**Table-top solar tracker for school workshops**

**Who and why**
- We run science workshops in schools and build our own demonstration equipment.
- Pupils need to see a machine look for the brightest light and then turn a small solar panel to it.

**What it must do**
- Show the search and the panel's response as two separate movements.
- Cover the arc from the front horizon, over the zenith, to the rear horizon (180°). The teacher lines it up with the light's path.
- Search the whole arc in 2 s or less.
- Work from a 500 lux desk lamp to 100,000 lux sunshine. The panel should give at least 90% of what it gives when facing the light.

**What it must fit**
- Our encapsulated solar panel: 90 x 60 x 7 mm, 28 g, with its output on its own two-way lead.
- An Uno-pattern controller, powered and programmed from a computer's USB port.
- An 830-point solderless breadboard, 165 x 55 x 9 mm.
- Three 4 mm banana terminals, left free for lessons.

**Limits**
- Table space 550 x 300 mm, including wires that lie on the table but not the supply leads. Height 400 mm in every position.
- Mass 2 kg at most.
- 5 V throughout.
- At least 50 mm free above the controller's sockets for pupils' hands.

**Handling and service**
- A finger leaning on the middle of the panel's outer edge presses down with 5 N.
- It is lifted with one hand by its frame.
- A failed drive is changed without soldering.
- Dry places only.

**Volume and making**
- 20 a year.
- Joinery and light-engineering workshop. No moulds or dies will be made for this, and one technician assembles.

The designer's answer:

**What the brief comes down to**

The panel and its mounting weigh about 0.04 kg, so the drives are lightly loaded. The harder cases are the 5 N finger, which acts at the end of an overhang, and the wiring, which must reach two moving ends without holding them back.

**Two movements, two places**

1. *Separate sensor and panel axes.* Two light cells on the panel would need only one drive, but the panel would then do the searching. I give the sensor its own arm. Only the controller links the two axes.

2. *Two uprights, 243 mm apart, with the arms facing outward.* Both servos back to back at one height in one upright would save pipe and fittings. Each case reaches 15.9 mm behind its ears, so two need 31.8 mm, and the ear seats are only 31 mm apart. On two uprights, sensor and panel also stay out of each other's light.

3. *One foot for the whole frame.* Two posts straight into the base would split the wires between two feet and put one post 6 mm from the controller. Instead a post carries a tee, a crossbar runs from it to an elbow, and an upright stands on each fitting. All ten wires leave at one foot.

**A frame that is also the cable duct**

4. *1 inch schedule 40 PVC pipe, 33.4 mm outside with a 3.4 mm wall.* It hides most of the wiring, and its fittings are bought. In 3/4 inch pipe, a flat as wide as a servo's ear leaves about 1.4 mm of wall for the lower ear screw; here it leaves 2.2 mm. Post and uprights are all 127 mm long, so one saw stop serves three pieces. The crossbar is 203 mm.

5. *Solvent-welded joints,* because the frame is the handle. Lifted at the crossbar's middle: 16.2 N x 122 mm = 1,980 N mm, on a section modulus of 2,190 mm³, is 0.9 MPa, and at most twice that by the sensor's upright. PVC bears about 50 MPa.

6. *A pine plank, 457 x 89 x 38 mm, as base.* The post stands 30 mm deep in epoxy. A 25 mm hole below it leads to a groove 14 x 2 mm under the plank. Eight wires at 1.3 mm pitch take 10.4 mm of the groove to the front, and the panel's two leave at the rear. On the plank alone, a push of about 2 N from the front or rear at the panel's height would tip the tracker (14.2 N x 41.5 mm / 275 mm). So each end carries a cross-foot of 19 x 38 x 250 mm pine, which reaches as far out as the wires on the table: 16.2 N x 125 mm / 275 mm = 7.4 N. A plank that deep would break the mass limit.

**Holding a flat servo in a round pipe**

7. *Micro servos, 0.18 N m at stall and 0.06 N m steady.* The panel asks 0.04 kg x 9.81 x 0.016 m = 0.006 N m. Bringing it to full speed in 0.05 s adds about 0.008 N m. Each arm hangs on the servo's own output bush, which saves an outer bearing.

8. *A slot from the pipe's mouth, closed by a maple retainer.* The case slides down the slot, and a 21 x 10 x 4 mm retainer goes in behind the upper ear. Both ears are screwed. The finger acts 72 mm from the ears: 5 x 72 = 360 N mm, over 30 mm from the upper screw to the lower ear's tip, pulls that screw with 12 N. Its thread has π x 1.6 x 4 = 20 mm² of wood, so 0.6 MPa, where maple bears over 10. The retainer's glue takes the same 12 N on about 76 mm² of ledge, 0.16 MPa on average.

**Hanging the panel on a horn**

9. *A stick frame of 2 mm maple on the panel's back.* Glue hardly holds on an acetal horn, so a centre screw clamps a cleat to the hub and a fork round the horn's arm takes the torque. Two braces stiffen the cleat. They stand 6 mm apart, which leaves room for the 5 mm washer and a slim driver.

10. *The panel laps 3 mm over the hub,* which shortens the overhang. It clears the servo's fixed collar by 1.2 mm.

**Reading a lamp and the sun with one cell**

11. *A photoresistor with 330 Ω to ground.* The cell falls from about 4.1 kΩ at 500 lux to 35 Ω in full sun. The controller then reads 1023 x 330/4430 = 76 and 1023 x 330/365 = 925. With 10 kΩ, full sun would read 1019 of 1023 and flatten the peak.

**Power and boards**

12. *A separate 5 V, 2 A supply for the servos.* Two stalled servos draw 1.6 A, too much for a USB port. Two wires a pole keep each 1 A breadboard contact at 0.8 A. The controller feeds only the photoresistor.

13. *Breadboard and terminals on a 1.5 mm aluminium plate, on 5 mm rubber feet and screwed to the plank.* The feet give room for the terminals' studs, which end 0.5 mm above the plank. On its feet alone, the plate would slide off when one hand lets the tracker tilt, and a firm push midway between the feet would set a stud down on the wood. Two screws through 5 mm nylon spacers hold it, and each terminal stands 15 mm from one of them. Counting only a 25 mm strip of the plate (7 mm⁴), a 20 N push on a terminal bends it by 20 x 15² x 75 / (3 x 70,000 x 7) = 0.2 mm. The controller is taped to the breadboard's left end, 69 mm below the fitting above its sockets.

14. *Keyed plugs.* Each servo keeps its three-way plug, which hangs in the upright with slack. The nine-way harness plug has one blanked way and ribs, so it can't go on upside down or a few pins aside.

**Making, at 20 a year**
- Plank: cross-cut from planed 2 x 4, then routed and drilled.
- Cross-feet: cross-cut from planed 1 x 2, then drilled.
- Pipes: sawn, faced and bevelled. The uprights are then milled in V-blocks.
- Retainers: routed and drilled.
- Sticks and cleats: laser-cut, with 0.15 mm play a side in their housings.
- Plate: laser-cut, tumbled and powder-coated black. Its terminal holes are 0.4 mm oversize to leave room for the coat.
- Bought: fittings, servos, horns, panel, boards, connectors, spacers and screws.

**Assembly**
1. Weld the frame flat on the bench, ear seats square to it, with a draw cord inside.
2. Glue and screw the cross-feet to the plank, all flat on the bench. Glue the post into the plank, with the frame propped level.
3. Draw in the wires, plug in the servos and stow the slack.
4. Slide in each servo, glue its retainer and drive both ear screws.
5. Zero the servos. Fit the sensor's horn, then thread the photoresistor, solder on its wires and glue it.
6. Build the panel with its frame and horn, push it on the spline, screw it fast and solder its leads to the pair in the frame.
7. Fit out the plate, screw it to the plank over its spacers and plug everything in.
8. Sweep both axes and see that no wire catches.

**Changing a servo:** take off the panel or sensor arm, remove the ear screws, prise off the retainer, slide the case up and unplug it. The retainer is then glued in anew.

**Check against the brief**
- Two separate movements: met by the drives; the controller's program is not part of this design.
- 180° arc: to be tested. Nothing on the frame blocks it, but it needs the servo's whole travel, with no margin, so each unit is checked at assembly. The 21-tooth spline can also set a horn 8.6° off, so the servos must be ones with about 200° of travel.
- Search in 2 s: met; it needs 90°/s and the servo turns 600°/s unloaded.
- 90% of panel output, 500 to 100,000 lux: to be tested. That allows 25° of error. I estimate that 30° costs 13 counts in sun and 9 under the lamp.
- Panel, controller, breadboard, terminals and two-way lead: met; all are drawn at the brief's sizes, and the terminals carry no wires.
- Table space: met, 499 x 250 mm.
- Height: met. The panel's edge reaches 335 mm near the rear horizon, and its wire bows a little above that.
- Mass: met, about 1.65 kg.
- 5 V: met, by the USB port and the servo supply alike.
- Hand room: met, 69 mm to the frame. The jumper wires bow into it and bend aside.
- 5 N on the panel's edge: to be tested. The ear screws hold; the retainer's epoxy on PVC is unproven. The horn, its screw and the cleat carry about 285 N mm and are unproven, as is the servo's output bush with 310 N mm. Their stresses must be worked out before release; if they are too high, the panel needs an outer bearing. The push can also turn the axis with 5 x 18 = 90 N mm, above the steady rating but below stall.
- One-hand lift: met. The frame is strong enough, and the plate is screwed down. Even upside down, the plate and its boards ask 0.21 kg x 9.81 x 42 mm = 87 N mm about the spacers' front edge, which over the 4 mm to the screws pulls the two with 11 N each; 28 mm of thread in pine holds several hundred.
- Drive change without soldering: met, at the price of regluing the retainer.
- Dry places: met; the boards are bare and the pipes open.
- 20 a year without moulds or dies: met.

Weak spots that stay open, each with a question for the buyer:
- A push of more than about 7 N from the front or rear at the panel's height tips the tracker. Must it bear more? Cross-feet of 300 mm would give 8.8 N; beyond that it needs a table clamp.
- 5 N on a lower corner of the panel can drive the servo back (5 x 59 = 295 N mm). Will pupils press there? Then it needs a stronger servo or a slipping clutch.
- There is no switch; unplugging the servo supply stops it. Is one wanted in that lead?

design.py (build123d, millimetres) builds the pieces and their assembly, and ends with product, the parts list, where each made piece names the folder of its shop programs. Its other words: bodies: what moves as one, the first standing still; joins: how the copies of a body hold; joints: a tree, each at 0 in the pose drawn; cables: drawn only; order: each copy with the way it comes from, and how far; show: about six seconds of the product at work; in_place: wound, tied or threaded where it sits; yearly: how many are made in a year; spec: the ratings, loads, sizes and flows of such a product; drives: what moves each axis; tools: tool points with their payload. Part 1 of 2:

FILE: design.py
"""Table-top solar tracker: a PVC pipe frame on a plank"""

from math import cos, radians, sin

from build123d import *


# ---- Plank, 2 x 4 timber
PLANK_L, PLANK_W, PLANK_H, PLANK_R = 457, 89, 38, 3
POST_X = 164
POST_HOLE_D = 34  # leaves 0.3 all round for glue
POST_HOLE_CHAMFER = 1
WIRE_HOLE_D = 25  # on through the plank, under the post
GROOVE_W, GROOVE_H = 14, 2  # lets the wires out under the plank

# ---- Cross-feet on the plank's ends, 1 x 2 timber, and the wood screws
CROSS_T, CROSS_L = 19, 250  # as far out as the wires on the table
CROSS_SINK, CROSS_SCREWS = 6, (-25, 25)  # how deep the screws' heads lie, and their places across the plank
WOOD_SCREW_D, WOOD_SCREW_L, WOOD_HEAD_D, WOOD_HEAD_H = 4, 35, 8, 3
WOOD_SCREW_HOLE, WOOD_PILOT_D = 4.5, 2.8

# ---- Pipe, 1 inch schedule 40 (ASTM D1785)
PIPE_D, PIPE_WALL = 33.4, 3.4
PIPE_BORE = PIPE_D - 2 * PIPE_WALL
SHORT_PIPE, LONG_PIPE = 127, 203
PIPE_BEVEL, PIPE_DEBURR = 1, 0.3

# ---- Socket fittings for that pipe (ASTM D2466)
FITTING_D, FITTING_EDGE = 41, 0.5
FITTING_STOP, SOCKET_DEPTH = 20, 22  # from the centre to the pipe's end, and on to the mouth
SOCKET_MOUTH_D, SOCKET_ROOT_D = 33.7, 33.45
RIB_W, RIB_H = 2, 1.5  # the ribs that stop the pipe
FITTING_REACH = FITTING_STOP + SOCKET_DEPTH

# ---- Frame
CROSSBAR_Z = 155
SENSOR_X = POST_X - LONG_PIPE - 2 * FITTING_STOP
POST_FOOT_Z = CROSSBAR_Z - FITTING_STOP - SHORT_PIPE
UPRIGHT_Z = CROSSBAR_Z + FITTING_STOP
TOP_Z = UPRIGHT_Z + SHORT_PIPE

# ---- Micro servo: z is the output's axis, the ears' underside is z = 0, the longer end lies at -x
SERVO_L, SERVO_W = 22.8, 12.2
SERVO_UP, SERVO_DOWN = 6.8, 15.9
SERVO_AXIS = 6.1  # from the nearer end of the case
SERVO_SEAMS = (3.6, -10.2)  # gear cap, middle case and bottom cover
EARS_L, EAR_T, EAR_PITCH, EAR_HOLE_D = 32.3, 2.5, 27.8, 2
COLLAR_D, COLLAR_H, GEAR_COVER_D = 11.6, 4, 5.6
SPLINE_D, SPLINE_H, SPLINE_TEETH, SPLINE_CUT = 4.8, 3, 21, 2.6
SPLINE_DEPTH, SPLINE_GAP = 0.24, 0.3
BUSH_D, BUSH_L = 5.2, 2
HORN_SCREW_D, HORN_THREAD_L = 2, 4
CASE_SCREW_D, CASE_SCREW_H, CASE_SCREW_INSET = 2, 1, 1.7  # the heads in the bottom cover's corners
SERVO_WIRE_D, LEAD_Z = 1.1, 4 - SERVO_DOWN
SERVO_MID = SERVO_AXIS - SERVO_L / 2
COLLAR_TOP = SERVO_UP + COLLAR_H
SPLINE_TOP = COLLAR_TOP + SPLINE_H
EAR_SCREW_D, EAR_SCREW_L = 1.6, 8
EAR_HOLES = [SERVO_MID + side * EAR_PITCH / 2 for side in (-1, 1)]

# ---- Single-arm horn, in the servo's coordinates, with its arm along +x
HORN_HUB_D, HORN_T, HORN_REACH = 7.2, 1.5, 18
HORN_ROOT_W, HORN_TIP_W = 5.2, 3.2
HORN_HOLES, HORN_HOLE_D = (8.5, 11, 13.5, 16), 1
HORN_LOW, HORN_TOP = COLLAR_TOP + 0.5, SPLINE_TOP + 1.2
HORN_PLAY = 0.03  # on the spline
HORN_SCREW_HOLE = HORN_SCREW_D + 0.2
SENSOR_SCREW_L, PANEL_SCREW_L = 4, 6  # ISO 7045 M2: 2.8 and 2.5 of thread engaged
CLEAT_WASHER_D, CLEAT_WASHER_T = 5, 0.3  # ISO 7089 M2

# ---- Servo slot and retainer at the mouth of each upright
EAR_FACE = 15.5  # from the pipe's centre: the flat there is as wide as the ear, and leaves 2.2 of wall for its screw
SEAT_DEPTH = 38.5  # from the mouth to the end of that flat
RETAINER_L, RETAINER_H, RETAINER_T, RETAINER_R, RETAINER_BEVEL = 21, 10, 4, 1.5, 2.5
PILOT_D, PIPE_PILOT_D = 1.1, 1.2  # for the ear screws, in the retainer and in the pipe
REBATE_W = RETAINER_L + 0.4
SLOT_W, SLOT_DEPTH, SLOT_R = SERVO_W + 0.5, RETAINER_H + SERVO_L + 0.4, 1.5
SLOT_MOUTH_R, SLOT_LEAD_IN = 1, 0.3  # lead the case in, from above and from outside
AXIS_Z = TOP_Z - RETAINER_H - SERVO_L + SERVO_AXIS
PILOT_H = (EAR_PITCH - SERVO_L) / 2
PIPE_PILOT_DEPTH = RETAINER_H - PILOT_H + EAR_PITCH  # from the mouth

# ---- Both axes: the elevation of the normal above the front horizon
ELEVATION, SWEEP = 30, 180

# ---- Solar panel: two cells in a black tray under a clear lid
PANEL_W, PANEL_L = 60, 90
PANEL_T = 7
PANEL_DROP = 13  # its middle lies this far below the axis
TRAY_WALL, TRAY_FLOOR, LID_T, LID_LEDGE = 2, 2.5, 1.5, 1
CELL_W, CELL_L, CELL_T, CELL_GAP = 21, 47, 0.3, 3
CELL_Y = 3  # set away from the terminals
BEAD_D, BEAD_H = 2.4, 0.8  # the solder at the bus ribbon's end
BUS_W, FINGER_W, FINGERS, TRACK_T = 1.6, 0.25, 9, 0.1
PAD_D, PAD_H, PAD_PITCH, PAD_Y = 4, 1.4, 14, -36
OUTLET_W = 6

# ---- Craft-stick frame and cleats behind the panel
STICK_W, STICK_T, STICK_PLAY = 10, 2, 0.15
FRAME_Z = 3  # the back of the frame, in front of the axis
CLEAT_DEPTH = 21
FORK_START = 4.5
BRACE_DEPTH, BRACE_TENON = 14, 4
TENON_CHAMFER = 0.4
PANEL_LAP = 3  # the panel reaches this far past the frame, over the horn's hub
PANEL_Z, FRAME_W = FRAME_Z + STICK_T, PANEL_W - PANEL_LAP
END_STICK_L = FRAME_W - 2 * (STICK_W + STICK_PLAY)
BRACE_Y = (STICK_W - STICK_T) / 2

LDR_D, LDR_FLATS, LDR_T = 5.4, 4.6, 2
LDR_X, LDR_Z = 18, 21.5  # the back of its head
LDR_LEAD_D, LDR_LEAD_PITCH, LDR_LEAD_END = 0.5, 3.4, 11.6
LDR_HOLES = HORN_HOLES[3], HORN_HOLES[2]
LDR_JOINT_Z = LDR_LEAD_END + 0.6  # where the wires are soldered on

# ---- Dabs of hot glue
SENSOR_DAB_L, SENSOR_DAB_W, SENSOR_DAB_H = 8, 6.5, 7
SENSOR_DAB_X, SENSOR_DAB_Z = 15.5, 10
WIRE_DAB_R, WIRE_DAB_H, WIRE_DAB_Z, WIRE_DAB_ANGLE = 6, 3, TOP_Z - 8, -75

# ---- Backing plate on four feet
PLATE_L, PLATE_W, PLATE_T, PLATE_R = 180, 93, 1.5, 3
PLATE_X, PLATE_Y = 42, -3.5
FOOT_D, FOOT_TIP_D, FOOT_H = 10, 7.8, 5
FOOT_PITCH_X, FOOT_PITCH_Y = 162, 68
PLATE_Z = PLANK_H + FOOT_H
PLATE_TOP = PLATE_Z + PLATE_T

# ---- Binding posts for 4 mm banana plugs, placed on the plate
BINDING_X, BINDING_Y, BINDING_PITCH = -64.5, -33.5, 30
BINDING_SPIGOT_D, BINDING_FLATS = 7.8, 6.3
BINDING_PLAY = 0.4  # in the plate's holes, before the powder coat
BINDING_COLLAR_D, BINDING_COLLAR_H = 11, 3
BINDING_CAP_D, BINDING_CAP_H = 10, 16
BINDING_BARREL_D, BANANA_D, BANANA_DEPTH = 6, 4, 15
STUD_D, STUD_L = 4, 6  # short enough to clear the plank
WASHER_T, NUT_H = 1.5, 2
BINDING_PLACES = [(BINDING_X + n * BINDING_PITCH, BINDING_Y) for n in range(3)]

# ---- Screws that hold the plate to the plank, through rigid spacers as high as the feet
PLATE_SCREWS = [(BINDING_X + n * BINDING_PITCH, BINDING_Y) for n in (0.5, 2.5)]  # each binding post has one 15 mm away
SPACER_D, SPACER_BORE = 8, 4.3

# ---- Breadboard, 830 points on the 0.1 inch grid
PITCH, PIN, PIN_L, CONTACT = 2.54, 0.64, 6, 0.62
BOARD_L, BOARD_W, BOARD_H, BOARD_PAD = 165, 55, 9, 0.6
BOARD_Y = 9.5
COLUMNS = 63
ROWS = {"+": -8.5, "-": -9.5, "a": -5.5, "b": -4.5, "c": -3.5, "d": -2.5, "e": -1.5, "f": 1.5, "g": 2.5, "h": 3.5, "i": 4.5, "j": 5.5, "rear -": 8.5, "rear +": 9.5}
RAIL_COLUMNS = [n for n in range(2, COLUMNS - 2) if n % 6 != 1]
TIE_HOLE, CLIP_W, CLIP_TOP = 1, 1.6, 7.5
CHANNEL_W, SEAM_W, SEAM_ROW = 2.6, 0.6, 7
BOARD_TOP = PLATE_TOP + BOARD_H

# ---- Controller, Arduino Uno R3 pattern: the origin is the corner beside the power jack
UNO_OUTLINE = [(0, 0), (66, 0), (66, 2.5), (68.6, 5.1), (68.6, 37.9), (66, 40.4), (66, 51.8), (64.5, 53.3), (0, 53.3)]
UNO_HOLES, UNO_HOLE_D = [(14, 2.5), (15.3, 50.7), (66.1, 7.6), (66.1, 35.5)], 3.2
UNO_T, UNO_TAILS, UNO_TAIL_W = 1.6, 1.8, 1.8
UNO_X, UNO_Y = -56, 42
UNO_TAPE_L, UNO_TAPE_W, UNO_TAPE_T, UNO_TAPE_AT = 35, 25, 2, (40.5, 35)  # foam tape between the solder joints, which it lifts clear
UNO_SOCKET_H = 8.5
UNO_SOCKETS = {"power": (27.94, 2.54, 8), "analog": (50.8, 2.54, 6), "upper": (18.8, 50.8, 10), "lower": (45.72, 50.8, 8)}  # first contact, count
UNO_PINS = {"5V": ("power", 4), "GND": ("power", 6), "A0": ("analog", 0), "D10": ("upper", 7), "D9": ("upper", 8)}
UNO_CHIP, UNO_USB, UNO_JACK = (46.4, 16.4), (1.8, 38.1), (5, 7.6)
UNO_RESET, UNO_CRYSTAL, UNO_REGULATOR = (6, 49), (18.5, 26), (7.5, 17.5)
UNO_CAPACITORS, UNO_BRIDGE = [(18.3, 9), (25.4, 9)], (20, 34.5)
UNO_SMALL_PARTS = [(22, 17), (13, 18), (22, 2.5), (36, 25), (11, 27.5)]  # comparator, transistor, diode, resonator and fuse
UNO_LAMPS = [(28, 42), (28, 37), (28, 34.5), (58.5, 37)]
UNO_LEADS = [(8.5, 36.8), (8.5, 39.4), (4, 32), (4, 44), (16, 26), (21, 26), (5, 7.6), (11, 7.6), (8, 3)]  # of USB socket, crystal and jack
UNO_ICSP = [Location((64.9, 27.9)), Location((18.3, 45.7), 90)]

# ---- Harness plug, resistor and jumpers
HEADER_COLUMN, HEADER_PINS, PLUG_WAYS = 53, 10, 9  # in row a
HEADER_BACK, HEADER_NOTCH = 1.5, 0.6  # from the tails to the bar, which lies on the breadboard; where the strip snaps
PLUG_L, CRIMP_L, CRIMP_W = 14, 3, 1.7
MOUTH_W, MOUTH_L = 1.2, 0.5  # leads a pin into its contact
HEADER_RISE, PLUG_START = PITCH / 2, HEADER_BACK + PITCH
SLEEVE_WALL, SLEEVE_LAP, SLEEVE_L, SLEEVE_SHIFT, SLEEVE_MOUTH = 0.4, 4, 28, 8, 12.4
SLEEVE_SHRINK = 0.03  # its grip on the plug, a side
PLUG_COLUMNS = range(HEADER_COLUMN + HEADER_PINS - PLUG_WAYS, HEADER_COLUMN + HEADER_PINS)
KEY_COLUMN = PLUG_COLUMNS[2]  # its pin is pulled and the plug's third way blanked: up to three places aside, the blank meets a pin
PLUG_RIB_W, PLUG_RIB_H, PLUG_RIB_L, PLUG_RIBS = 0.8, 1, 8, 3  # turned over, the plug stands on these ribs, and the pins meet its face
PLUG_COLUMN = PLUG_COLUMNS[PLUG_WAYS // 2]  # under the plug's middle
WIRED_COLUMNS = [column for column in PLUG_COLUMNS if column != KEY_COLUMN]
RESISTOR_D, RESISTOR_L, RESISTOR_RISE, RESISTOR_SPAN = 2.3, 6.3, 2, 4 * PITCH
JUMPER_D, JUMPER_H = 2.4, 9
LOAD_PLUG_W, LOAD_PLUG_L, LOAD_PLUG_H = 7.3, 7.8, 4.2  # keyed two-way plug for the user's load
LOAD_PLUG_AT = (192, 120)
WIRE_D, LAY = 1.2, 1.3  # thin-walled 22 AWG, and the pitch of wires that lie side by side
SHRINK_WALL = 0.6  # of the sleeves over the joints
RIM_RADIUS, RIM_BEND, RIM_Z = 13, 5, TOP_Z - 2  # the bow in which a wire enters an upright

# ---- Each servo's own three-way plug (JR pattern) and the socket of its extension lead, hanging in the upright
SERVO_PLUG_W, SERVO_PLUG_KEY = 7.9, 0.6  # two bevelled edges key it
SHROUD_WALL, SHROUD_PLAY, SHROUD_DEPTH, SHROUD_BACK, SHROUD_LEAD_IN = 0.9, 0.1, 9, 11, 0.3
SERVO_PLUG_Z = 210  # the plug's face
BIGHT_R, BIGHT_LOW, BIGHT_HIGH = 5, 180, 252  # the slack that lets both be drawn out through the servo's slot

# ---- In-line socket for the servos' supply, on the table behind the plank
SUPPLY_D, SUPPLY_L, SUPPLY_TAIL_D, SUPPLY_TAIL_L, SUPPLY_BORE = 10, 24, 6, 10, 4
BARREL_D, BARREL_PIN, BARREL_L = 5.5, 2.1, 9.5
SUPPLY_AT = (10, 56)

ON_BASE = (Align.CENTER, Align.CENTER, Align.MIN)
HANGING = (Align.CENTER, Align.CENTER, Align.MAX)


# ======================================================================== plank and pipe frame
def make_plank():
    with BuildPart() as plank:
        with BuildSketch(Plane.YZ):
            with Locations((0, PLANK_H / 2)):
                RectangleRounded(PLANK_W, PLANK_H, PLANK_R)
        extrude(amount=PLANK_L / 2, both=True)
        with Locations((POST_X, 0, PLANK_H)):
            CounterBoreHole(WIRE_HOLE_D / 2, POST_HOLE_D / 2, PLANK_H - POST_FOOT_Z)
        chamfer(plank.edges().filter_by(GeomType.CIRCLE).group_by(Axis.Z)[-1], POST_HOLE_CHAMFER)
        with Locations((POST_X, 0, 0)):
            Box(GROOVE_W, PLANK_W, GROOVE_H, align=ON_BASE, mode=Mode.SUBTRACT)
        with Locations(*[Location((side * PLANK_L / 2, y, PLANK_H / 2), (0, side * 90, 0)) for side in (-1, 1) for y in CROSS_SCREWS]):
            Hole(WOOD_PILOT_D / 2, WOOD_SCREW_L - CROSS_T + CROSS_SINK + 1)
        with Locations(*[(PLATE_X + x, PLATE_Y + y, PLANK_H) for x, y in PLATE_SCREWS]):
            Hole(WOOD_PILOT_D / 2, WOOD_SCREW_L - PLATE_T - FOOT_H + 1)
    return plank.part


def make_cross_foot():
    """It lies along y, and its face against the plank's end is x = 0."""
    with BuildPart() as cross_foot:
        with BuildSketch(Plane.XZ):
            with Locations((CROSS_T / 2, PLANK_H / 2)):
                RectangleRounded(CROSS_T, PLANK_H, PLANK_R)
        extrude(amount=CROSS_L / 2, both=True)
        with Locations(*[Location((CROSS_T, y, PLANK_H / 2), (0, 90, 0)) for y in CROSS_SCREWS]):
            CounterBoreHole(WOOD_SCREW_HOLE / 2, WOOD_HEAD_D / 2 + 0.5, CROSS_SINK)
    return cross_foot.part


def pipe(length, top_bevel=PIPE_BEVEL):
    """A length of pipe along z, bevelled to enter a socket, and deburred inside to spare the wires."""
    with BuildPart() as tube:
        with BuildSketch():
            Circle(PIPE_D / 2)
            Circle(PIPE_BORE / 2, mode=Mode.SUBTRACT)
        extrude(amount=length)
        for end, bevel in ((0, PIPE_BEVEL), (-1, top_bevel)):
            chamfer(tube.edges().filter_by(GeomType.CIRCLE).group_by(Axis.Z)[end].sort_by(SortBy.RADIUS)[-1], bevel)
            chamfer(tube.edges().filter_by(GeomType.CIRCLE).group_by(Axis.Z)[end].sort_by(SortBy.RADIUS)[0], PIPE_DEBURR)
    return tube.part


def make_post():
    return pipe(SHORT_PIPE)


def make_crossbar():
    return pipe(LONG_PIPE)


def make_upright():
    with BuildPart() as upright:
        add(pipe(SHORT_PIPE, PIPE_DEBURR))
        with Locations((EAR_FACE, 0, SHORT_PIPE)):
            Box(PIPE_WALL, PIPE_D, SEAT_DEPTH, align=(Align.MIN, Align.CENTER, Align.MAX), mode=Mode.SUBTRACT)  # seats the lower ear
        with BuildSketch(Plane.YZ.offset(EAR_FACE - RETAINER_T)) as opening:
            with Locations((0, SHORT_PIPE)):
                RectangleRounded(SLOT_W, 2 * SLOT_DEPTH, SLOT_R)  # takes the servo's case
                RectangleRounded(REBATE_W, 2 * RETAINER_H, SLOT_R)  # seats the retainer
            fillet(opening.vertices().group_by(Axis.Y)[2].sort_by(Axis.X)[1:3], SLOT_MOUTH_R)
        extrude(amount=PIPE_D / 2, mode=Mode.SUBTRACT)
        with BuildSketch(Plane.YZ.offset(EAR_FACE - SLOT_LEAD_IN)):
            with Locations((0, SHORT_PIPE)):
                RectangleRounded(SLOT_W, 2 * SLOT_DEPTH, SLOT_R)
        extrude(amount=PIPE_WALL, taper=-45, mode=Mode.SUBTRACT)
        with Locations(Plane.YZ.offset(EAR_FACE)):
            with Locations((0, SHORT_PIPE - PIPE_PILOT_DEPTH)):
                Hole(PIPE_PILOT_D / 2, PIPE_WALL)
    return upright.part


def make_retainer():
    with BuildPart() as retainer:
        Box(RETAINER_L, RETAINER_H, RETAINER_T, align=(Align.CENTER, Align.MIN, Align.MIN))
        chamfer(retainer.edges().filter_by(Axis.Y).group_by(Axis.Z)[-1], RETAINER_BEVEL)  # its ends follow the pipe
        with BuildSketch() as outline:
            Rectangle(RETAINER_L, RETAINER_H, align=(Align.CENTER, Align.MIN))
            fillet(outline.vertices().group_by(Axis.Y)[0], RETAINER_R)
        extrude(amount=RETAINER_T, mode=Mode.INTERSECT)
        with Locations((0, PILOT_H, RETAINER_T)):
            Hole(PILOT_D / 2)
    return retainer.part


def fitting_leg():
    """One leg of a fitting, from its centre up +z, with a tapered socket."""
    root, mouth, outer = SOCKET_ROOT_D / 2, SOCKET_MOUTH_D / 2, FITTING_D / 2
    with BuildPart() as leg:
        with BuildSketch(Plane.XZ) as wall:
            Polygon((root, 0), (outer, 0), (outer, FITTING_REACH), (mouth, FITTING_REACH), (root, FITTING_STOP), align=None)
            chamfer(wall.vertices().group_by(Axis.Y)[-1], FITTING_EDGE)
        revolve(axis=Axis.Z)
    return leg.part


def mitred_leg():
    """The leg along +z, mitred to meet one along +x, with its three stop ribs."""
    with BuildPart() as leg:
        add(fitting_leg())
        with BuildSketch():
            with PolarLocations(SOCKET_ROOT_D / 2 - RIB_H + RIB_W / 2, 3, start_angle=60):
                Circle(RIB_W / 2)
        extrude(amount=FITTING_STOP)
        split(bisect_by=Plane(origin=(0, 0, 0), z_dir=(-1, 0, 1)), keep=Keep.TOP)
    return leg.part


def make_elbow():
    with BuildPart() as elbow:
        add(mitred_leg())
        mirror(about=Plane(origin=(0, 0, 0), z_dir=(-1, 0, 1)))
        with BuildSketch() as heel:
            Circle(FITTING_D / 2)
            Circle(SOCKET_ROOT_D / 2, mode=Mode.SUBTRACT)
            split(bisect_by=Plane.YZ, keep=Keep.BOTTOM)
        revolve(heel.sketch, axis=Axis((0, 0, 0), (0, -1, 0)), revolution_arc=90)
    return elbow.part


def make_tee():
    """The run lies along z, the branch along +x."""
    with BuildPart() as tee:
        add(mitred_leg())
        mirror(about=Plane(origin=(0, 0, 0), z_dir=(-1, 0, 1)))
        split(bisect_by=Plane.XY, keep=Keep.TOP)
        mirror(about=Plane.XY)
    return tee.part


# ======================================================================== servos
def make_servo_case():
    with BuildPart() as case:
        with BuildSketch(Plane.XY.offset(-SERVO_DOWN)):
            with Locations((SERVO_MID, 0)):
                RectangleRounded(SERVO_L, SERVO_W, 0.6)
        extrude(amount=SERVO_DOWN + SERVO_UP)
        for z in SERVO_SEAMS:
            with BuildSketch(Plane.XY.offset(z)):
                with Locations((SERVO_MID, 0)):
                    Rectangle(SERVO_L + 1, SERVO_W + 1)
                    Rectangle(SERVO_L - 0.5, SERVO_W - 0.5, mode=Mode.SUBTRACT)
            extrude(amount=0.25, mode=Mode.SUBTRACT)
        with BuildSketch():
            with Locations((SERVO_MID, 0)):
                RectangleRounded(EARS_L, SERVO_W, 1)
                with GridLocations(EAR_PITCH, 0, 2, 1):
                    Circle(EAR_HOLE_D / 2, mode=Mode.SUBTRACT)
        extrude(amount=EAR_T)
        with BuildSketch(Plane.XY.offset(SERVO_UP)):
            Circle(COLLAR_D / 2)
            with Locations((-COLLAR_D / 2 - 0.8, 0)):
                Circle(GEAR_COVER_D / 2)
        extrude(amount=COLLAR_H)
        with Locations((0, 0, COLLAR_TOP)):
            Hole(BUSH_D / 2, BUSH_L)
        with Locations((SERVO_AXIS, 0, LEAD_Z)):
            Box(3, 3 * SERVO_WIRE_D + 0.6, SERVO_WIRE_D + 0.6, mode=Mode.SUBTRACT)  # where the lead comes out
        # the four case screws are drawn as part of the case
        with Locations((SERVO_MID, 0, -SERVO_DOWN)):
            with GridLocations(SERVO_L - 2 * CASE_SCREW_INSET, SERVO_W - 2 * CASE_SCREW_INSET, 2, 2):
                Cylinder(CASE_SCREW_D / 2 + 0.2, CASE_SCREW_H, align=ON_BASE, mode=Mode.SUBTRACT)
                Cylinder(CASE_SCREW_D / 2, CASE_SCREW_H, align=ON_BASE)
                with PolarLocations(0, 2, angular_range=180):
                    Box(0.6 * CASE_SCREW_D, 0.15 * CASE_SCREW_D, CASE_SCREW_H / 2, align=ON_BASE, mode=Mode.SUBTRACT)
    return case.part


def spline(play=0):
    """The section of the 21-tooth output spline."""
    with BuildSketch() as section:
        Circle(SPLINE_D / 2 + play)
        with PolarLocations(SPLINE_D / 2 + play, SPLINE_TEETH):
            Rectangle(2 * SPLINE_DEPTH, SPLINE_GAP - 2 * play, mode=Mode.SUBTRACT)
    return section.sketch


def make_servo_output():
    with BuildPart() as output:
        with Locations((0, 0, COLLAR_TOP - BUSH_L)):
            Cylinder(SPLINE_D / 2, BUSH_L + SPLINE_H - SPLINE_CUT, align=ON_BASE)
        extrude(Pos(Z=SPLINE_TOP - SPLINE_CUT) * spline(), amount=SPLINE_CUT)
        with Locations((0, 0, SPLINE_TOP)):
            Hole(HORN_SCREW_D / 2, HORN_THREAD_L)
    return output.part


def horn_arm(play=0):
    """The outline of the horn's arm."""
    root, tip, far = HORN_ROOT_W / 2 + play, HORN_TIP_W / 2 + play, HORN_REACH - HORN_TIP_W / 2
    with BuildSketch() as arm:
        Polygon((0, -root), (far, -tip), (far, tip), (0, root), align=None)
        with Locations((far, 0)):
            Circle(tip)
    return arm.sketch


def make_horn():
    with BuildPart() as horn:
        with Locations((0, 0, HORN_LOW)):
            Cylinder(HORN_HUB_D / 2, HORN_TOP - HORN_LOW, align=ON_BASE)
        extrude(Pos(Z=HORN_TOP - HORN_T) * horn_arm(), amount=HORN_T)
        extrude(Pos(Z=HORN_LOW) * spline(HORN_PLAY), amount=SPLINE_TOP - HORN_LOW, mode=Mode.SUBTRACT)
        with Locations((0, 0, HORN_LOW)):
            Cone(SPLINE_D / 2 + 0.2, SPLINE_D / 2 - 0.4, 0.6, align=ON_BASE, mode=Mode.SUBTRACT)  # leads the spline in
        with Locations((0, 0, HORN_TOP)):
            Hole(HORN_SCREW_HOLE / 2)
            with Locations(*[(x, 0) for x in HORN_HOLES]):
                Hole(HORN_HOLE_D / 2)
    return horn.part


def pan_screw(d, length, head_d, head_h, point=0):
    with BuildPart() as screw:
        Cylinder(head_d / 2, head_h, align=ON_BASE)
        fillet(screw.edges().group_by(Axis.Z)[-1], head_h / 2)
        Cylinder(d / 2, length - point, align=HANGING)
        if point:
            with Locations((0, 0, -length)):
                Cone(0.15, d / 2, point, align=ON_BASE)
        with BuildSketch(Plane.XY.offset(head_h)):
            Rectangle(head_d / 2, d / 4)
            Rectangle(d / 4, head_d / 2)
        extrude(amount=-head_h / 2, mode=Mode.SUBTRACT)  # cross recess
    return screw.part


def make_sensor_screw():
    return pan_screw(HORN_SCREW_D, SENSOR_SCREW_L, 4, 1.6)


def make_panel_screw():
    return pan_screw(HORN_SCREW_D, PANEL_SCREW_L, 4, 1.6)


def washer(d, bore, thickness):
    with BuildPart() as ring:
        Cylinder(d / 2, thickness, align=ON_BASE)
        Hole(bore / 2)
    return ring.part


def make_cleat_washer():
    return washer(CLEAT_WASHER_D, HORN_SCREW_HOLE, CLEAT_WASHER_T)


def make_ear_screw():
    return pan_screw(EAR_SCREW_D, EAR_SCREW_L, 3, 1.3, point=1.3)


def make_wood_screw():
    return pan_screw(WOOD_SCREW_D, WOOD_SCREW_L, WOOD_HEAD_D, WOOD_HEAD_H, point=3)


def servo_plug_section(play=0):
    with BuildSketch() as section:
        Rectangle(PITCH + 2 * play, SERVO_PLUG_W + 2 * play)
        chamfer(section.vertices().group_by(Axis.X)[-1], SERVO_PLUG_KEY)
    return section.sketch


def make_servo_plug():
    """Its face is z = 0, and the servo's lead enters from below."""
    with BuildPart() as plug:
        extrude(servo_plug_section(), amount=-PLUG_L)
        with GridLocations(0, PITCH, 1, 3):
            Box(CONTACT, CONTACT, PIN_L + 0.5, align=HANGING, mode=Mode.SUBTRACT)
            Box(MOUTH_W, MOUTH_W, MOUTH_L, align=HANGING, mode=Mode.SUBTRACT)
            with Locations((0, 0, -PLUG_L)):
                Box(CRIMP_W, CRIMP_W, CRIMP_L, align=ON_BASE, mode=Mode.SUBTRACT)
    return plug.part


def make_servo_socket():
    """The floor of its shroud is z = 0, and the extension lead leaves upward."""
    # its three pins are drawn as part of the housing
    wall = SHROUD_PLAY + SHROUD_WALL
    with BuildPart() as shroud:
        with Locations((0, 0, -SHROUD_DEPTH)):
            Box(PITCH + 2 * wall, SERVO_PLUG_W + 2 * wall, SHROUD_DEPTH + SHROUD_BACK, align=ON_BASE)
        extrude(servo_plug_section(SHROUD_PLAY), amount=-SHROUD_DEPTH, mode=Mode.SUBTRACT)
        chamfer(shroud.faces().sort_by(Axis.Z)[0].inner_wires()[0].edges(), SHROUD_LEAD_IN)
        with GridLocations(0, PITCH, 1, 3):
            Box(PIN, PIN, PIN_L, align=HANGING)
            with Locations((0, 0, SHROUD_BACK)):
                Box(CRIMP_W, CRIMP_W, CRIMP_L, align=HANGING, mode=Mode.SUBTRACT)
    return shroud.part


# ======================================================================== sensor
def make_photoresistor():
    with BuildPart() as head:
        with BuildSketch(Plane.YZ.offset(LDR_X)):
            with Locations((0, LDR_Z)):
                Circle(LDR_D / 2)
                Rectangle(LDR_FLATS, LDR_D, mode=Mode.INTERSECT)
        extrude(amount=LDR_T)
        fillet(head.edges().group_by(Axis.X)[-1], 0.3)
    return head.part


def make_photoresistor_leads():
    """They leave the back of the head, turn inward and pass through two holes of the horn."""
    with BuildPart() as leads:
        for x, z in zip(LDR_HOLES, (LDR_Z - LDR_LEAD_PITCH / 2, LDR_Z + LDR_LEAD_PITCH / 2)):
            with BuildLine() as way:
                FilletPolyline((LDR_X, 0, z), (x, 0, z), (x, 0, LDR_LEAD_END), radius=1)
            with BuildSketch(Plane.XY.offset(LDR_LEAD_END)):
                with Locations((x, 0)):
                    Circle(LDR_LEAD_D / 2)
            sweep(path=way.line)
    return leads.part


def make_sensor_dab():
    """It closes round the horn's tip, the leads and the soldered joints, and so takes the pull of the wires."""
    with BuildPart() as dab:
        with Locations((SENSOR_DAB_X, 0, SENSOR_DAB_Z)):
            Box(SENSOR_DAB_L, SENSOR_DAB_W, SENSOR_DAB_H, align=ON_BASE)
        fillet(dab.edges(), 2)
        extrude(Pos(Z=HORN_TOP - HORN_T) * horn_arm(0.02), amount=HORN_T, mode=Mode.SUBTRACT)
        with Locations(*[(x, 0, LDR_LEAD_END) for x in LDR_HOLES]):
            Cylinder(LDR_LEAD_D / 2 + 0.02, SENSOR_DAB_H, align=ON_BASE, mode=Mode.SUBTRACT)
        with Locations(*[Location((x, WIRE_D / 2, LDR_JOINT_Z), (90, 0, 0)) for x in LDR_HOLES]):
            Cylinder(WIRE_D / 2 + 0.15, SENSOR_DAB_W, align=ON_BASE, mode=Mode.SUBTRACT)
    return dab.part


def make_wire_dab():
    """It lies on the pipe, whose axis is z, and holds two wires."""
    with BuildPart() as dab:
        with Locations((PIPE_D / 2 + WIRE_DAB_H - WIRE_DAB_R, 0, 0)):
            Sphere(WIRE_DAB_R, rotation=(0, 0, 180))
        with BuildSketch():
            Circle(PIPE_D / 2 + 0.02)
            with Locations((PIPE_D / 2 + WIRE_D / 2, 0)):
                RectangleRounded(WIRE_D + 1.4, 2 * LAY + 0.6, 0.6)
        extrude(amount=WIRE_DAB_R, both=True, mode=Mode.SUBTRACT)
    return dab.part


# ======================================================================== solar panel and its stick frame
def make_panel_tray():
    with BuildPart() as tray:
        with BuildSketch():
            RectangleRounded(PANEL_W, PANEL_L, 1)
        extrude(amount=PANEL_T - LID_T)
        with BuildSketch(Plane.XY.offset(TRAY_FLOOR)):
            Rectangle(PANEL_W - 2 * TRAY_WALL, PANEL_L - 2 * TRAY_WALL)
            with Locations((0, -PANEL_L / 2)):
                Rectangle(OUTLET_W, 3 * TRAY_WALL)  # the leads' outlet
        extrude(amount=PANEL_T, mode=Mode.SUBTRACT)
    return tray.part


def make_panel_lid():
    with BuildPart() as lid:
        with BuildSketch(Plane.XY.offset(PANEL_T - LID_T)):
            RectangleRounded(PANEL_W, PANEL_L, 1)
        extrude(amount=LID_T)
        chamfer(lid.edges().group_by(Axis.Z)[-1], LID_LEDGE)
    return lid.part


def make_panel_cells():
    with BuildPart() as cells:
        with Locations((0, CELL_Y, TRAY_FLOOR)):
            with GridLocations(CELL_W + CELL_GAP, 0, 2, 1):
                Box(CELL_W, CELL_L, CELL_T, align=ON_BASE)
    return cells.part


def make_panel_conductors():
    """Grid fingers and a bus ribbon on each cell, and the two solder terminals."""
    with BuildPart() as conductors:
        with BuildSketch(Plane((0, CELL_Y, TRAY_FLOOR + CELL_T))):
            with GridLocations(CELL_W + CELL_GAP, 0, 2, 1):
                Rectangle(CELL_W, BUS_W)
                with GridLocations(CELL_W / FINGERS, 0, FINGERS, 1):
                    Rectangle(FINGER_W, CELL_L - 2)
        extrude(amount=TRACK_T)
        with Locations((0, CELL_Y, TRAY_FLOOR)):
            Box(CELL_GAP, BUS_W, CELL_T + TRACK_T, align=ON_BASE)  # the ribbon runs on across the gap
            with Locations(((BEAD_D - CELL_GAP) / 2 - CELL_W, 0, CELL_T)):
                Cone(BEAD_D / 2, BEAD_D / 4, BEAD_H, align=ON_BASE)
        with Locations((0, PAD_Y, TRAY_FLOOR)):
            with GridLocations(PAD_PITCH, 0, 2, 1):
                Cone(PAD_D / 2, PAD_D / 3, PAD_H, align=ON_BASE)
    return conductors.part


def stick(length):
    with BuildPart() as plain:
        Box(STICK_W, length, STICK_T, align=ON_BASE)
    return plain.part


def make_side_stick():
    return stick(PANEL_L)


def make_end_stick():
    return stick(END_STICK_L)


def make_horn_stick():
    """The side stick next to the servo, with housings for the cleat and the tenons of its braces."""
    with BuildPart() as horn_stick:
        add(stick(PANEL_L))
        with BuildSketch():
            with Locations((-STICK_W / 2, PANEL_DROP)):
                Rectangle(STICK_T, STICK_W + 2 * STICK_PLAY, align=(Align.MIN, Align.CENTER))
                with GridLocations(0, 2 * BRACE_Y, 1, 2):
                    Rectangle(STICK_T + BRACE_TENON + STICK_PLAY, STICK_T + 2 * STICK_PLAY, align=(Align.MIN, Align.CENTER))
        extrude(amount=STICK_T, mode=Mode.SUBTRACT)
    return horn_stick.part


def make_horn_cleat():
    """The origin lies on the axis, and +x runs along the horn's arm."""
    with BuildPart() as cleat:
        with BuildSketch() as outline:
            with Locations((-PANEL_Z, 0)):
                Rectangle(PANEL_Z + CLEAT_DEPTH, STICK_W, align=(Align.MIN, Align.CENTER))
            chamfer(outline.vertices().group_by(Axis.X)[0], TENON_CHAMFER)
            Circle(HORN_SCREW_HOLE / 2, mode=Mode.SUBTRACT)  # the centre screw clamps the cleat to the horn's hub
        extrude(amount=STICK_T)
    return cleat.part


def make_fork_cleat():
    """It straddles the horn's arm, so that the torque doesn't hang on glue."""
    with BuildPart() as fork:
        with BuildSketch():
            with Locations((FORK_START, 0)):
                Rectangle(CLEAT_DEPTH - FORK_START, STICK_W, align=(Align.MIN, Align.CENTER))
        extrude(amount=STICK_T)
        extrude(horn_arm(STICK_PLAY), amount=STICK_T, mode=Mode.SUBTRACT)
    return fork.part


def make_brace_cleat():
    """The origin lies where the cleat meets the back of the frame; the tenon points to +y."""
    foot, depth = STICK_W - STICK_T, FRAME_Z + BRACE_DEPTH
    with BuildPart() as brace:
        with BuildSketch() as outline:
            Polygon((0, -depth), (STICK_T, -depth), (foot, -STICK_T), (foot, 0), (BRACE_TENON, 0), (BRACE_TENON, STICK_T), (0, STICK_T), align=None)
            chamfer(outline.vertices().group_by(Axis.Y)[-1], TENON_CHAMFER)
        extrude(amount=STICK_T)
    return brace.part


# ======================================================================== backing plate, binding posts and breadboard
def make_backing_plate():
    with BuildPart() as plate:
        with BuildSketch():
            RectangleRounded(PLATE_L, PLATE_W, PLATE_R)
        extrude(amount=PLATE_T)
        for place in BINDING_PLACES:
            extrude(Pos(place) * flatted_round(BINDING_SPIGOT_D + BINDING_PLAY, BINDING_FLATS + BINDING_PLAY), amount=PLATE_T, mode=Mode.SUBTRACT)
        with Locations(*[(x, y, PLATE_T) for x, y in PLATE_SCREWS]):
            Hole(WOOD_SCREW_HOLE / 2)
    return plate.part


def flatted_round(d, flats):
    with BuildSketch() as outline:
        Circle(d / 2)
        Rectangle(flats, d + 1, mode=Mode.INTERSECT)
    return outline.sketch


def make_foot():
    with BuildPart() as foot:
        Cone(FOOT_TIP_D / 2, FOOT_D / 2, FOOT_H, align=HANGING)
        fillet(foot.edges().group_by(Axis.Z)[0], 1.5)
    return foot.part


def make_binding_cap():
    # the insulating collar, with its keyed spigot, and the fluted cap, screwed down and drawn as one
    with BuildPart() as cap:
        Cylinder(BINDING_COLLAR_D / 2, BINDING_COLLAR_H, align=ON_BASE)
        chamfer(cap.edges().group_by(Axis.Z)[-1], 0.8)
        with Locations((0, 0, BINDING_COLLAR_H)):
            Cylinder(BINDING_CAP_D / 2, BINDING_CAP_H, align=ON_BASE)
        chamfer(cap.edges().group_by(Axis.Z)[-1], 0.8)
        with Locations((0, 0, BINDING_COLLAR_H + BINDING_CAP_H / 4)):
            with PolarLocations(BINDING_CAP_D / 2 + 0.2, 12, start_angle=15):
                Cylinder(0.6, BINDING_CAP_H, align=ON_BASE, mode=Mode.SUBTRACT)
        extrude(flatted_round(BINDING_SPIGOT_D, BINDING_FLATS), amount=-(PLATE_T - 0.2))
        with Locations((0, 0, BINDING_COLLAR_H + BINDING_CAP_H)):
            CounterBoreHole(STUD_D / 2 + 0.05, BINDING_BARREL_D / 2 + 0.05, BINDING_CAP_H + BINDING_COLLAR_H / 2)
    return cap.part


def make_binding_stud():
    with BuildPart() as stud:
        with Locations((0, 0, -STUD_L)):
            Cylinder(STUD_D / 2, STUD_L + BINDING_COLLAR_H, align=ON_BASE)
        with Locations((0, 0, BINDING_COLLAR_H / 2)):
            Cylinder(BINDING_BARREL_D / 2, BINDING_CAP_H + BINDING_COLLAR_H / 2, align=ON_BASE)
        with Locations((0, 0, BINDING_COLLAR_H + BINDING_CAP_H)):
            Hole(BANANA_D / 2, BANANA_DEPTH)
    return stud.part


def make_binding_washer():
    return washer(BINDING_COLLAR_D, STUD_D + 0.1, WASHER_T)


def make_spacer():
    return washer(SPACER_D, SPACER_BORE, FOOT_H)


def make_nut():
    with BuildPart() as nut:
        with BuildSketch():
            RegularPolygon(3.5, 6, major_radius=False)
            Circle(STUD_D / 2, mode=Mode.SUBTRACT)
        extrude(amount=NUT_H)
    return nut.part


def tie(column, row):
    """A tie point, in the breadboard's coordinates."""
    return (column - (COLUMNS - 1) / 2) * PITCH, ROWS[row] * PITCH


CLIPS = [  # the tie points that each clip joins: five in a column, or a whole supply rail
    *([tie(n, row) for row in field] for n in range(COLUMNS) for field in ("abcde", "fghij")),
    *([tie(n, row) for n in RAIL_COLUMNS] for row in ROWS if not row.isalpha()),
]


def clip_outline(ties):
    (x0, y0), (x1, y1) = ties[0], ties[-1]
    return Pos((x0 + x1) / 2, (y0 + y1) / 2) * Wire.make_rect(x1 - x0 + CLIP_W, y1 - y0 + CLIP_W)


def squares(places, size):
    return [Pos(place) * Wire.make_rect(size, size) for place in places]


def make_breadboard():
    # the body, with a room for each clip: it and the pierced top are one moulding, drawn as two
    plan = Face(Wire.make_rect(BOARD_L, BOARD_W), [clip_outline(ties) for ties in CLIPS])
    with BuildPart() as board:
        extrude(Pos(Z=BOARD_PAD) * plan, amount=CLIP_TOP - BOARD_PAD, dir=(0, 0, 1), clean=False)
    return board.part


def make_breadboard_top():
    """The pierced face: two supply strips, and two fields beside the channel."""
    seam, fields = SEAM_ROW * PITCH, []
    for side in (-1, 1):
        for near, far in ((CHANNEL_W / 2, seam - SEAM_W / 2), (seam + SEAM_W / 2, BOARD_W / 2)):
            outline = Pos(0, side * (near + far) / 2) * Wire.make_rect(BOARD_L, far - near)
            fields.append(Face(outline, squares([(x, y) for ties in CLIPS for x, y in ties if near < side * y < far], TIE_HOLE)))
    with BuildPart() as top:
        extrude(Pos(Z=CLIP_TOP) * Sketch(fields), amount=BOARD_H - CLIP_TOP, dir=(0, 0, 1), clean=False)
    return top.part


def make_breadboard_clips():
    # 130 separate spring clips, listed as one piece, with a contact under each hole that is a little tighter than a pin
    plans = [Face(clip_outline(ties), squares(ties, CONTACT)) for ties in CLIPS]
    with BuildPart() as clips:
        extrude(Pos(Z=BOARD_PAD) * Sketch(plans), amount=CLIP_TOP - BOARD_PAD, dir=(0, 0, 1), clean=False)
    return clips.part


def make_breadboard_pad():
    with BuildPart() as pad:
        with BuildSketch():
            Rectangle(BOARD_L, BOARD_W)
        extrude(amount=BOARD_PAD)
    return pad.part


# ======================================================================== controller: the top of its board is z = 0
def uno_contact(socket, n):
    x, y, _ = UNO_SOCKETS[socket]
    return x + n * PITCH, y


UNO_CONTACTS = [uno_contact(socket, n) for socket, (_, _, count) in UNO_SOCKETS.items() for n in range(count)]


def make_controller_board():
    # the solder joints under it are drawn as part of the board
    with BuildPart() as board:
        with BuildSketch():
            Polygon(*UNO_OUTLINE, align=None)
            with Locations(*UNO_HOLES):
                Circle(UNO_HOLE_D / 2, mode=Mode.SUBTRACT)
        extrude(amount=-UNO_T)
        with Locations((*UNO_CHIP, -UNO_T)):
            with GridLocations(PITCH, 3 * PITCH, 14, 2):
                Box(UNO_TAIL_W, UNO_TAIL_W, UNO_TAILS, align=HANGING)
        with Locations(*[(x, y, -UNO_T) for x, y in (*UNO_CONTACTS, *UNO_LEADS)]):
            Box(UNO_TAIL_W, UNO_TAIL_W, UNO_TAILS, align=HANGING)
    return board.part


def make_controller_tape():
    with BuildPart() as tape:
        Box(UNO_TAPE_L, UNO_TAPE_W, UNO_TAPE_T, align=HANGING)
    return tape.part


def make_controller_parts():
    """The black parts: sockets, microcontroller, power jack and small chips."""
    with BuildPart() as parts:
        for x, y, count in UNO_SOCKETS.values():
            with Locations((x + (count - 1) * PITCH / 2, y)):
                Box(count * PITCH, 2.5, UNO_SOCKET_H, align=ON_BASE)
        with Locations(*[(x, y, UNO_SOCKET_H) for x, y in UNO_CONTACTS]):
            Box(CONTACT, CONTACT, PIN_L + 0.5, align=HANGING, mode=Mode.SUBTRACT)
            Box(1.3, 1.3, 0.5, align=HANGING, mode=Mode.SUBTRACT)  # leads the pin in
        with Locations(UNO_CHIP):
            Box(35.6, 10, 3.5, align=ON_BASE)  # DIP-28 socket
            Box(34.8, 6.6, 7.5, align=ON_BASE)  # ATmega328P
        with Locations(UNO_JACK):
            Box(13.6, 9, 6.5, align=ON_BASE)
            with Locations((-5, 0, 0)):
                Box(3.6, 9, 11, align=ON_BASE)
            with Locations(Location((0, 0, 6.5), (0, 90, 0))):
                Cylinder(4, 13.6)
            with Locations(Location((-6.8, 0, 6.5), (0, 90, 0))):
                Cylinder(3.15, 10, align=ON_BASE, mode=Mode.SUBTRACT)  # takes a 5.5 x 2.1 barrel plug
                Cylinder(1, 10, align=ON_BASE)
        with Locations(UNO_REGULATOR):
            Box(3.5, 6.5, 1.7, align=ON_BASE)
        with Locations(UNO_BRIDGE):
            Box(5, 5, 1, align=ON_BASE)  # USB bridge
        with Locations(*UNO_SMALL_PARTS):
            Box(3.2, 2.4, 1.2, align=ON_BASE)
        with Locations(UNO_RESET):
            with Locations((0, 0, 2.6)):
                Cylinder(1.6, 1.2, align=ON_BASE)
        with Locations(*UNO_ICSP):
            Box(2 * PITCH, 3 * PITCH, PITCH, align=ON_BASE)
    return parts.part


def make_controller_metal():
    """The bright parts: USB socket, crystal, capacitors and pins."""
    with BuildPart() as metal:
        with Locations(UNO_USB):
            Box(16.2, 12, 11, align=ON_BASE)
            with Locations((-8.1, 0, 5.5)):
                Box(17, 8.5, 7.8, mode=Mode.SUBTRACT)  # takes a USB-B plug
            with Locations((-3, 0, 5.5)):
                Box(8, 5.6, 3.2)
        with BuildSketch():
            with Locations(UNO_CRYSTAL):
                SlotOverall(11, 4.6)
        extrude(amount=3.6)
        with Locations(*UNO_CAPACITORS):
            Cylinder(3.15, 5.6, align=ON_BASE)
        with Locations(UNO_RESET):
            Box(6, 6, 2.6, align=ON_BASE)
        with Locations(UNO_REGULATOR):
            with Locations((-2.75, 0)):
                Box(2, 3, 0.4, align=ON_BASE)
        with Locations(*UNO_LAMPS):
            Box(2, 1.2, 0.8, align=ON_BASE)
        with Locations(*[place * Pos(Z=PITCH) for place in UNO_ICSP]):
            with GridLocations(PITCH, PITCH, 2, 3):
                Box(PIN, PIN, PIN_L, align=ON_BASE)
        with Locations((*UNO_CHIP, 3.5)):
            with GridLocations(PITCH, 7, 14, 2):
                Box(1.2, 0.4, 2.4, align=ON_BASE)  # the chip's legs
    return metal.part


# ======================================================================== what is plugged in: the breadboard's top is z = 0
def make_header_pins():
    """Angled pins that point to -y."""
    with BuildPart() as pins:
        with Locations(*[((n - (HEADER_PINS - 1) / 2) * PITCH, 0) for n in range(HEADER_PINS) if HEADER_COLUMN + n != KEY_COLUMN]):
            with Locations((0, 0, -PIN_L)):
                Box(PIN, PIN, PIN_L + HEADER_RISE + PIN / 2, align=ON_BASE)
            with Locations((0, 0, HEADER_RISE)):
                Box(PIN, PLUG_START + PIN_L, PIN, align=(Align.CENTER, Align.MAX, Align.CENTER))
    return pins.part


def make_header_bar():
    """The origin lies on the pins' axis, in the middle of the bar."""
    with BuildPart() as bar:
        with BuildSketch(Plane.XZ):
            Rectangle(HEADER_PINS * PITCH, PITCH)
            with GridLocations(PITCH, 0, HEADER_PINS, 1):
                Rectangle(PIN, PIN, mode=Mode.SUBTRACT)
            with GridLocations(PITCH, PITCH, HEADER_PINS - 1, 2):
                Rectangle(HEADER_NOTCH, HEADER_NOTCH, rotation=45, mode=Mode.SUBTRACT)
        extrude(amount=PITCH / 2, both=True)
    return bar.part


def make_harness_plug():
    """Its face is z = 0, the wires leave toward +z, and +y is up."""
    with BuildPart() as plug:
        Box(PLUG_WAYS * PITCH, PITCH, PLUG_L, align=ON_BASE)
        with Locations((0, (PITCH + PLUG_RIB_H) / 2)):
            with GridLocations((PLUG_WAYS - 1) * PITCH / (PLUG_RIBS - 1), 0, PLUG_RIBS, 1):
                Box(PLUG_RIB_W, PLUG_RIB_H, PLUG_RIB_L, align=ON_BASE)
        with Locations(*[((column - PLUG_COLUMN) * PITCH, 0) for column in WIRED_COLUMNS]):
            Box(CONTACT, CONTACT, PIN_L + 0.5, align=ON_BASE, mode=Mode.SUBTRACT)
            Box(MOUTH_W, MOUTH_W, MOUTH_L, align=ON_BASE, mode=Mode.SUBTRACT)
            with Locations((0, 0, PLUG_L)):
                Box(CRIMP_W, CRIMP_W, CRIMP_L, align=HANGING, mode=Mode.SUBTRACT)  # the crimps' rooms
    return plug.part


def make_harness_sleeve():
    """Heat-shrink over the plug's back and the wires, in the plug's coordinates."""
    with BuildPart() as sleeve:
        for wall, mode in ((SLEEVE_WALL, Mode.ADD), (-SLEEVE_SHRINK, Mode.SUBTRACT)):
            for x, z, width in ((0, PLUG_L - SLEEVE_LAP, PLUG_WAYS * PITCH), (0, PLUG_L + 6, PLUG_WAYS * PITCH), (SLEEVE_SHIFT, PLUG_L + SLEEVE_L, SLEEVE_MOUTH)):
                with BuildSketch(Plane.XY.offset(z)):
                    with Locations((x, 0)):
                        Rectangle(width + 2 * wall, PITCH + 2 * wall)
            loft(ruled=True, mode=mode)
    return sleeve.part


def make_resistor():
    with BuildPart() as resistor:
        with Locations(Location((0, 0, RESISTOR_RISE), (90, 0, 0))):
            Cylinder(RESISTOR_D / 2, RESISTOR_L)
        fillet(resistor.edges().filter_by(GeomType.CIRCLE), 0.6)
    return resistor.part


def make_resistor_leads():
    with BuildPart() as leads:
        for side in (-1, 1):
            y = side * RESISTOR_SPAN / 2
            with BuildLine() as way:
                FilletPolyline((0, y, -PIN_L), (0, y, RESISTOR_RISE), (0, side * RESISTOR_L / 2, RESISTOR_RISE), radius=1)
            with BuildSketch(Plane.XY.offset(-PIN_L)):
                with Locations((0, y)):
                    Circle(PIN / 2)
            sweep(path=way.line)
    return leads.part


def make_jumper_pin():
    with BuildPart() as pin:
        Cylinder(JUMPER_D / 2, JUMPER_H, align=ON_BASE)
        chamfer(pin.edges().group_by(Axis.Z)[-1], 0.4)
        Box(PIN, PIN, PIN_L, align=HANGING)
    return pin.part


def make_load_plug():
    """The wires enter at +x."""
    with BuildPart() as plug:
        Box(LOAD_PLUG_L, LOAD_PLUG_W, LOAD_PLUG_H, align=ON_BASE)
        with Locations((0, 0, LOAD_PLUG_H)):
            with GridLocations(0, 4.5, 1, 2):
                Box(LOAD_PLUG_L, 0.8, 0.8, align=ON_BASE)  # keys
        with Locations((0, 0, LOAD_PLUG_H / 2)):
            with GridLocations(LOAD_PLUG_L, PITCH, 2, 2):
                Box(5, CRIMP_W, CRIMP_W, mode=Mode.SUBTRACT)
    return plug.part

def make_supply_socket():
    """Its mouth is z = 0 and takes a 5.5 x 2.1 barrel plug, centre positive; the wires enter at +z."""
    with BuildPart() as jack:
        Cylinder(SUPPLY_D / 2, SUPPLY_L, align=ON_BASE)
        chamfer(jack.edges().filter_by(GeomType.CIRCLE), 0.8)
        with Locations((0, 0, SUPPLY_L)):
            Cylinder(SUPPLY_TAIL_D / 2, SUPPLY_TAIL_L, align=ON_BASE)  # grips the wires
            Cylinder(SUPPLY_BORE / 2, SUPPLY_TAIL_L, align=ON_BASE, mode=Mode.SUBTRACT)
        Cylinder(BARREL_D / 2 + 0.15, BARREL_L, align=ON_BASE, mode=Mode.SUBTRACT)
        with Locations((0, 0, 1)):
            Cylinder(BARREL_PIN / 2 - 0.05, BARREL_L, align=ON_BASE)
    return jack.part


# ======================================================================== places
X, Y, Z = Vector(1, 0, 0), Vector(0, 1, 0), Vector(0, 0, 1)
NORMAL = Vector(0, -cos(radians(ELEVATION)), sin(radians(ELEVATION)))  # where sensor and panel look
SENSOR_AXIS, PANEL_AXIS = Vector(SENSOR_X - EAR_FACE, 0, AXIS_Z), Vector(POST_X + EAR_FACE, 0, AXIS_Z)
SERVOS = [Plane(SENSOR_AXIS, -Z, -X).location, Plane(PANEL_AXIS, -Z, X).location]
HORNS = SENSOR_HORN, PANEL_HORN = [Plane(SENSOR_AXIS, NORMAL, -X).location, Plane(PANEL_AXIS, -NORMAL, X).location]
UPRIGHTS = [Location((SENSOR_X, 0, UPRIGHT_Z), (0, 0, 180)), Location((POST_X, 0, UPRIGHT_Z))]
SERVO_PLUGS = [place * Pos(Z=SERVO_PLUG_Z - UPRIGHT_Z) for place in UPRIGHTS]
RETAINER = Plane((EAR_FACE - RETAINER_T, 0, SHORT_PIPE - RETAINER_H), Y, X).location
CARRIER = Plane(PANEL_AXIS + HORN_TOP * X, X, NORMAL).location  # on the axis, at the horn's outer face
STICKS = CARRIER * Pos(FRAME_W / 2, -PANEL_DROP, FRAME_Z)
PANEL = STICKS * Pos(-PANEL_LAP / 2, 0, STICK_T)
PLATE = Pos(PLATE_X, PLATE_Y, PLATE_Z)
BINDINGS = [PLATE * Pos(x, y, PLATE_T) for x, y in BINDING_PLACES]
CROSS_FEET = [Location((-PLANK_L / 2, 0, 0), (0, 0, 180)), Location((PLANK_L / 2, 0, 0))]
WOOD_SCREWS = [  # two in each cross-foot, then two in the plate
    *[place * Location((CROSS_T - CROSS_SINK, y, PLANK_H / 2), (0, 90, 0)) for place in CROSS_FEET for y in CROSS_SCREWS],
    *[PLATE * Pos(x, y, PLATE_T) for x, y in PLATE_SCREWS],
]
BOARD = Pos(PLATE_X, BOARD_Y, PLATE_TOP)
UNO = Location((UNO_X, UNO_Y, BOARD_TOP + UNO_TAPE_T + UNO_T), (0, 0, -90))


def at(place, *point):
    return (place * Pos(*point)).position


def socket(name):
    """The mouth of a controller pin ("D9") or of a tie point ((17, "d"))."""
    if name in UNO_PINS:
        return at(UNO, *uno_contact(*UNO_PINS[name]), UNO_SOCKET_H)
    return at(BOARD, *tie(*name), BOARD_H)


HEADER = Pos(socket((HEADER_COLUMN + (HEADER_PINS - 1) / 2, "a")))
PLUG = Plane(socket((PLUG_COLUMN, "a")) + Vector(0, -PLUG_START, HEADER_RISE), X, -Y).location
LOAD_PLUG = Pos(*LOAD_PLUG_AT)
SUPPLY = Plane((*SUPPLY_AT, SUPPLY_D / 2), Y, X).location

# ======================================================================== wiring
# Columns of the harness plug, from the left
LDR_FEED, LDR_OUT, SENSOR_GND, SENSOR_5V, SENSOR_PULSE, PANEL_GND, PANEL_5V, PANEL_PULSE = WIRED_COLUMNS
RESISTOR = Pos((socket((LDR_OUT, "e")) + socket((LDR_OUT, "g"))) / 2)
PALE, ORANGE, GREEN, RED = "#e6dcc4 plastic", "#e08a3c plastic", "#2c4a34 plastic", "#b02a20 plastic"
BROWN, BLACK = "#5a3420 plastic", "black plastic"
JUMPERS = [  # colour, from, to, and the points that its slack passes
    (PALE, "5V", (17, "d"), [(-38, 5, 97), (-14, 5, 106), (2, 4, 97)]),
    (ORANGE, (17, "b"), (LDR_FEED, "e"), [(16, -5, 72), (36, -4, 66), (68, 4, 73), (91, 7, 82)]),
    (ORANGE, (51, "rear +"), (SENSOR_5V, "e"), [(102, 22, 80)]),
    (ORANGE, (52, "rear +"), (PANEL_5V, "e"), [(108, 23, 78)]),
    (GREEN, "GND", (24, "-"), [(-42, -1, 84), (-14, -2, 82), (10, -9, 75)]),
    (GREEN, (46, "-"), (SENSOR_GND, "c"), [(94, -7, 92)]),
    (GREEN, (47, "-"), (PANEL_GND, "c"), [(99, -9, 95)]),
    (GREEN, (LDR_OUT, "j"), (44, "-"), [(89, 5, 92)]),
    (PALE, "D9", (50, "i"), [(4, 6, 83), (24, 9, 70), (56, 14, 74), (80, 19, 78)]),
    (PALE, (50, "g"), (SENSOR_PULSE, "e"), [(100, 11, 105)]),
    (PALE, "D10", (PANEL_PULSE, "e"), [(4, 9, 85), (22, 8, 75), (52, 9, 84), (99, 14, 96), (121, 10, 88)]),
    (ORANGE, "A0", (48, "j"), [(-42, -5, 87), (-10, 13, 86), (30, 20, 66), (62, 24, 68), (77, 24, 73)]),
    (PALE, (48, "h"), (LDR_OUT, "c"), [(93, 12, 98)]),
]
SUPPLY_WIRES = [  # two to a pole, one beside each servo's jumper: colour, tie point, place in the socket's tail, slack
    (RED, (50, "rear +"), (-1, 1), [(89, 40, 69), (87, 47, 61), (80, 52, 38)]),
    (RED, (53, "rear +"), (-1, -1), [(97, 40, 69), (94, 47, 61), (84, 52, 38)]),
    (BLACK, (45, "-"), (1, 1), [(77, -7, 70), (75, 8, 64), (74, 36, 57), (73, 51, 44)]),
    (BLACK, (48, "-"), (1, -1), [(84, -7, 70), (81, 8, 64), (79, 36, 57), (77, 51, 44)]),
]
JUMPER_ENDS = {f"Jumper pin-{n}": end for n, end in enumerate([*(end for _, *ends, _ in JUMPERS for end in ends), *(end for _, end, *_ in SUPPLY_WIRES)], 1)}


def wire(finish, points, first, last, carried=(), d=WIRE_D):
    """A wire that leaves its first point along first and meets its last along last. carried: the bodies of its first points, if they move."""
    points = [Vector(p) for p in points]
    steps = [b - a for a, b in zip(points, points[1:])]
    ways = [Vector(first), *(a / a.length**2 + b / b.length**2 for a, b in zip(steps, steps[1:])), Vector(last)]
    bodies = [*carried, *["frame"] * len(points)]
    return {"d": d, "finish": finish, "through": [[body, list(p), list(way.normalized())] for body, p, way in zip(bodies, points, ways)]}


def point_number(cable, point):
    return [place for _, place, _ in cable["through"]].index(list(Vector(point)))
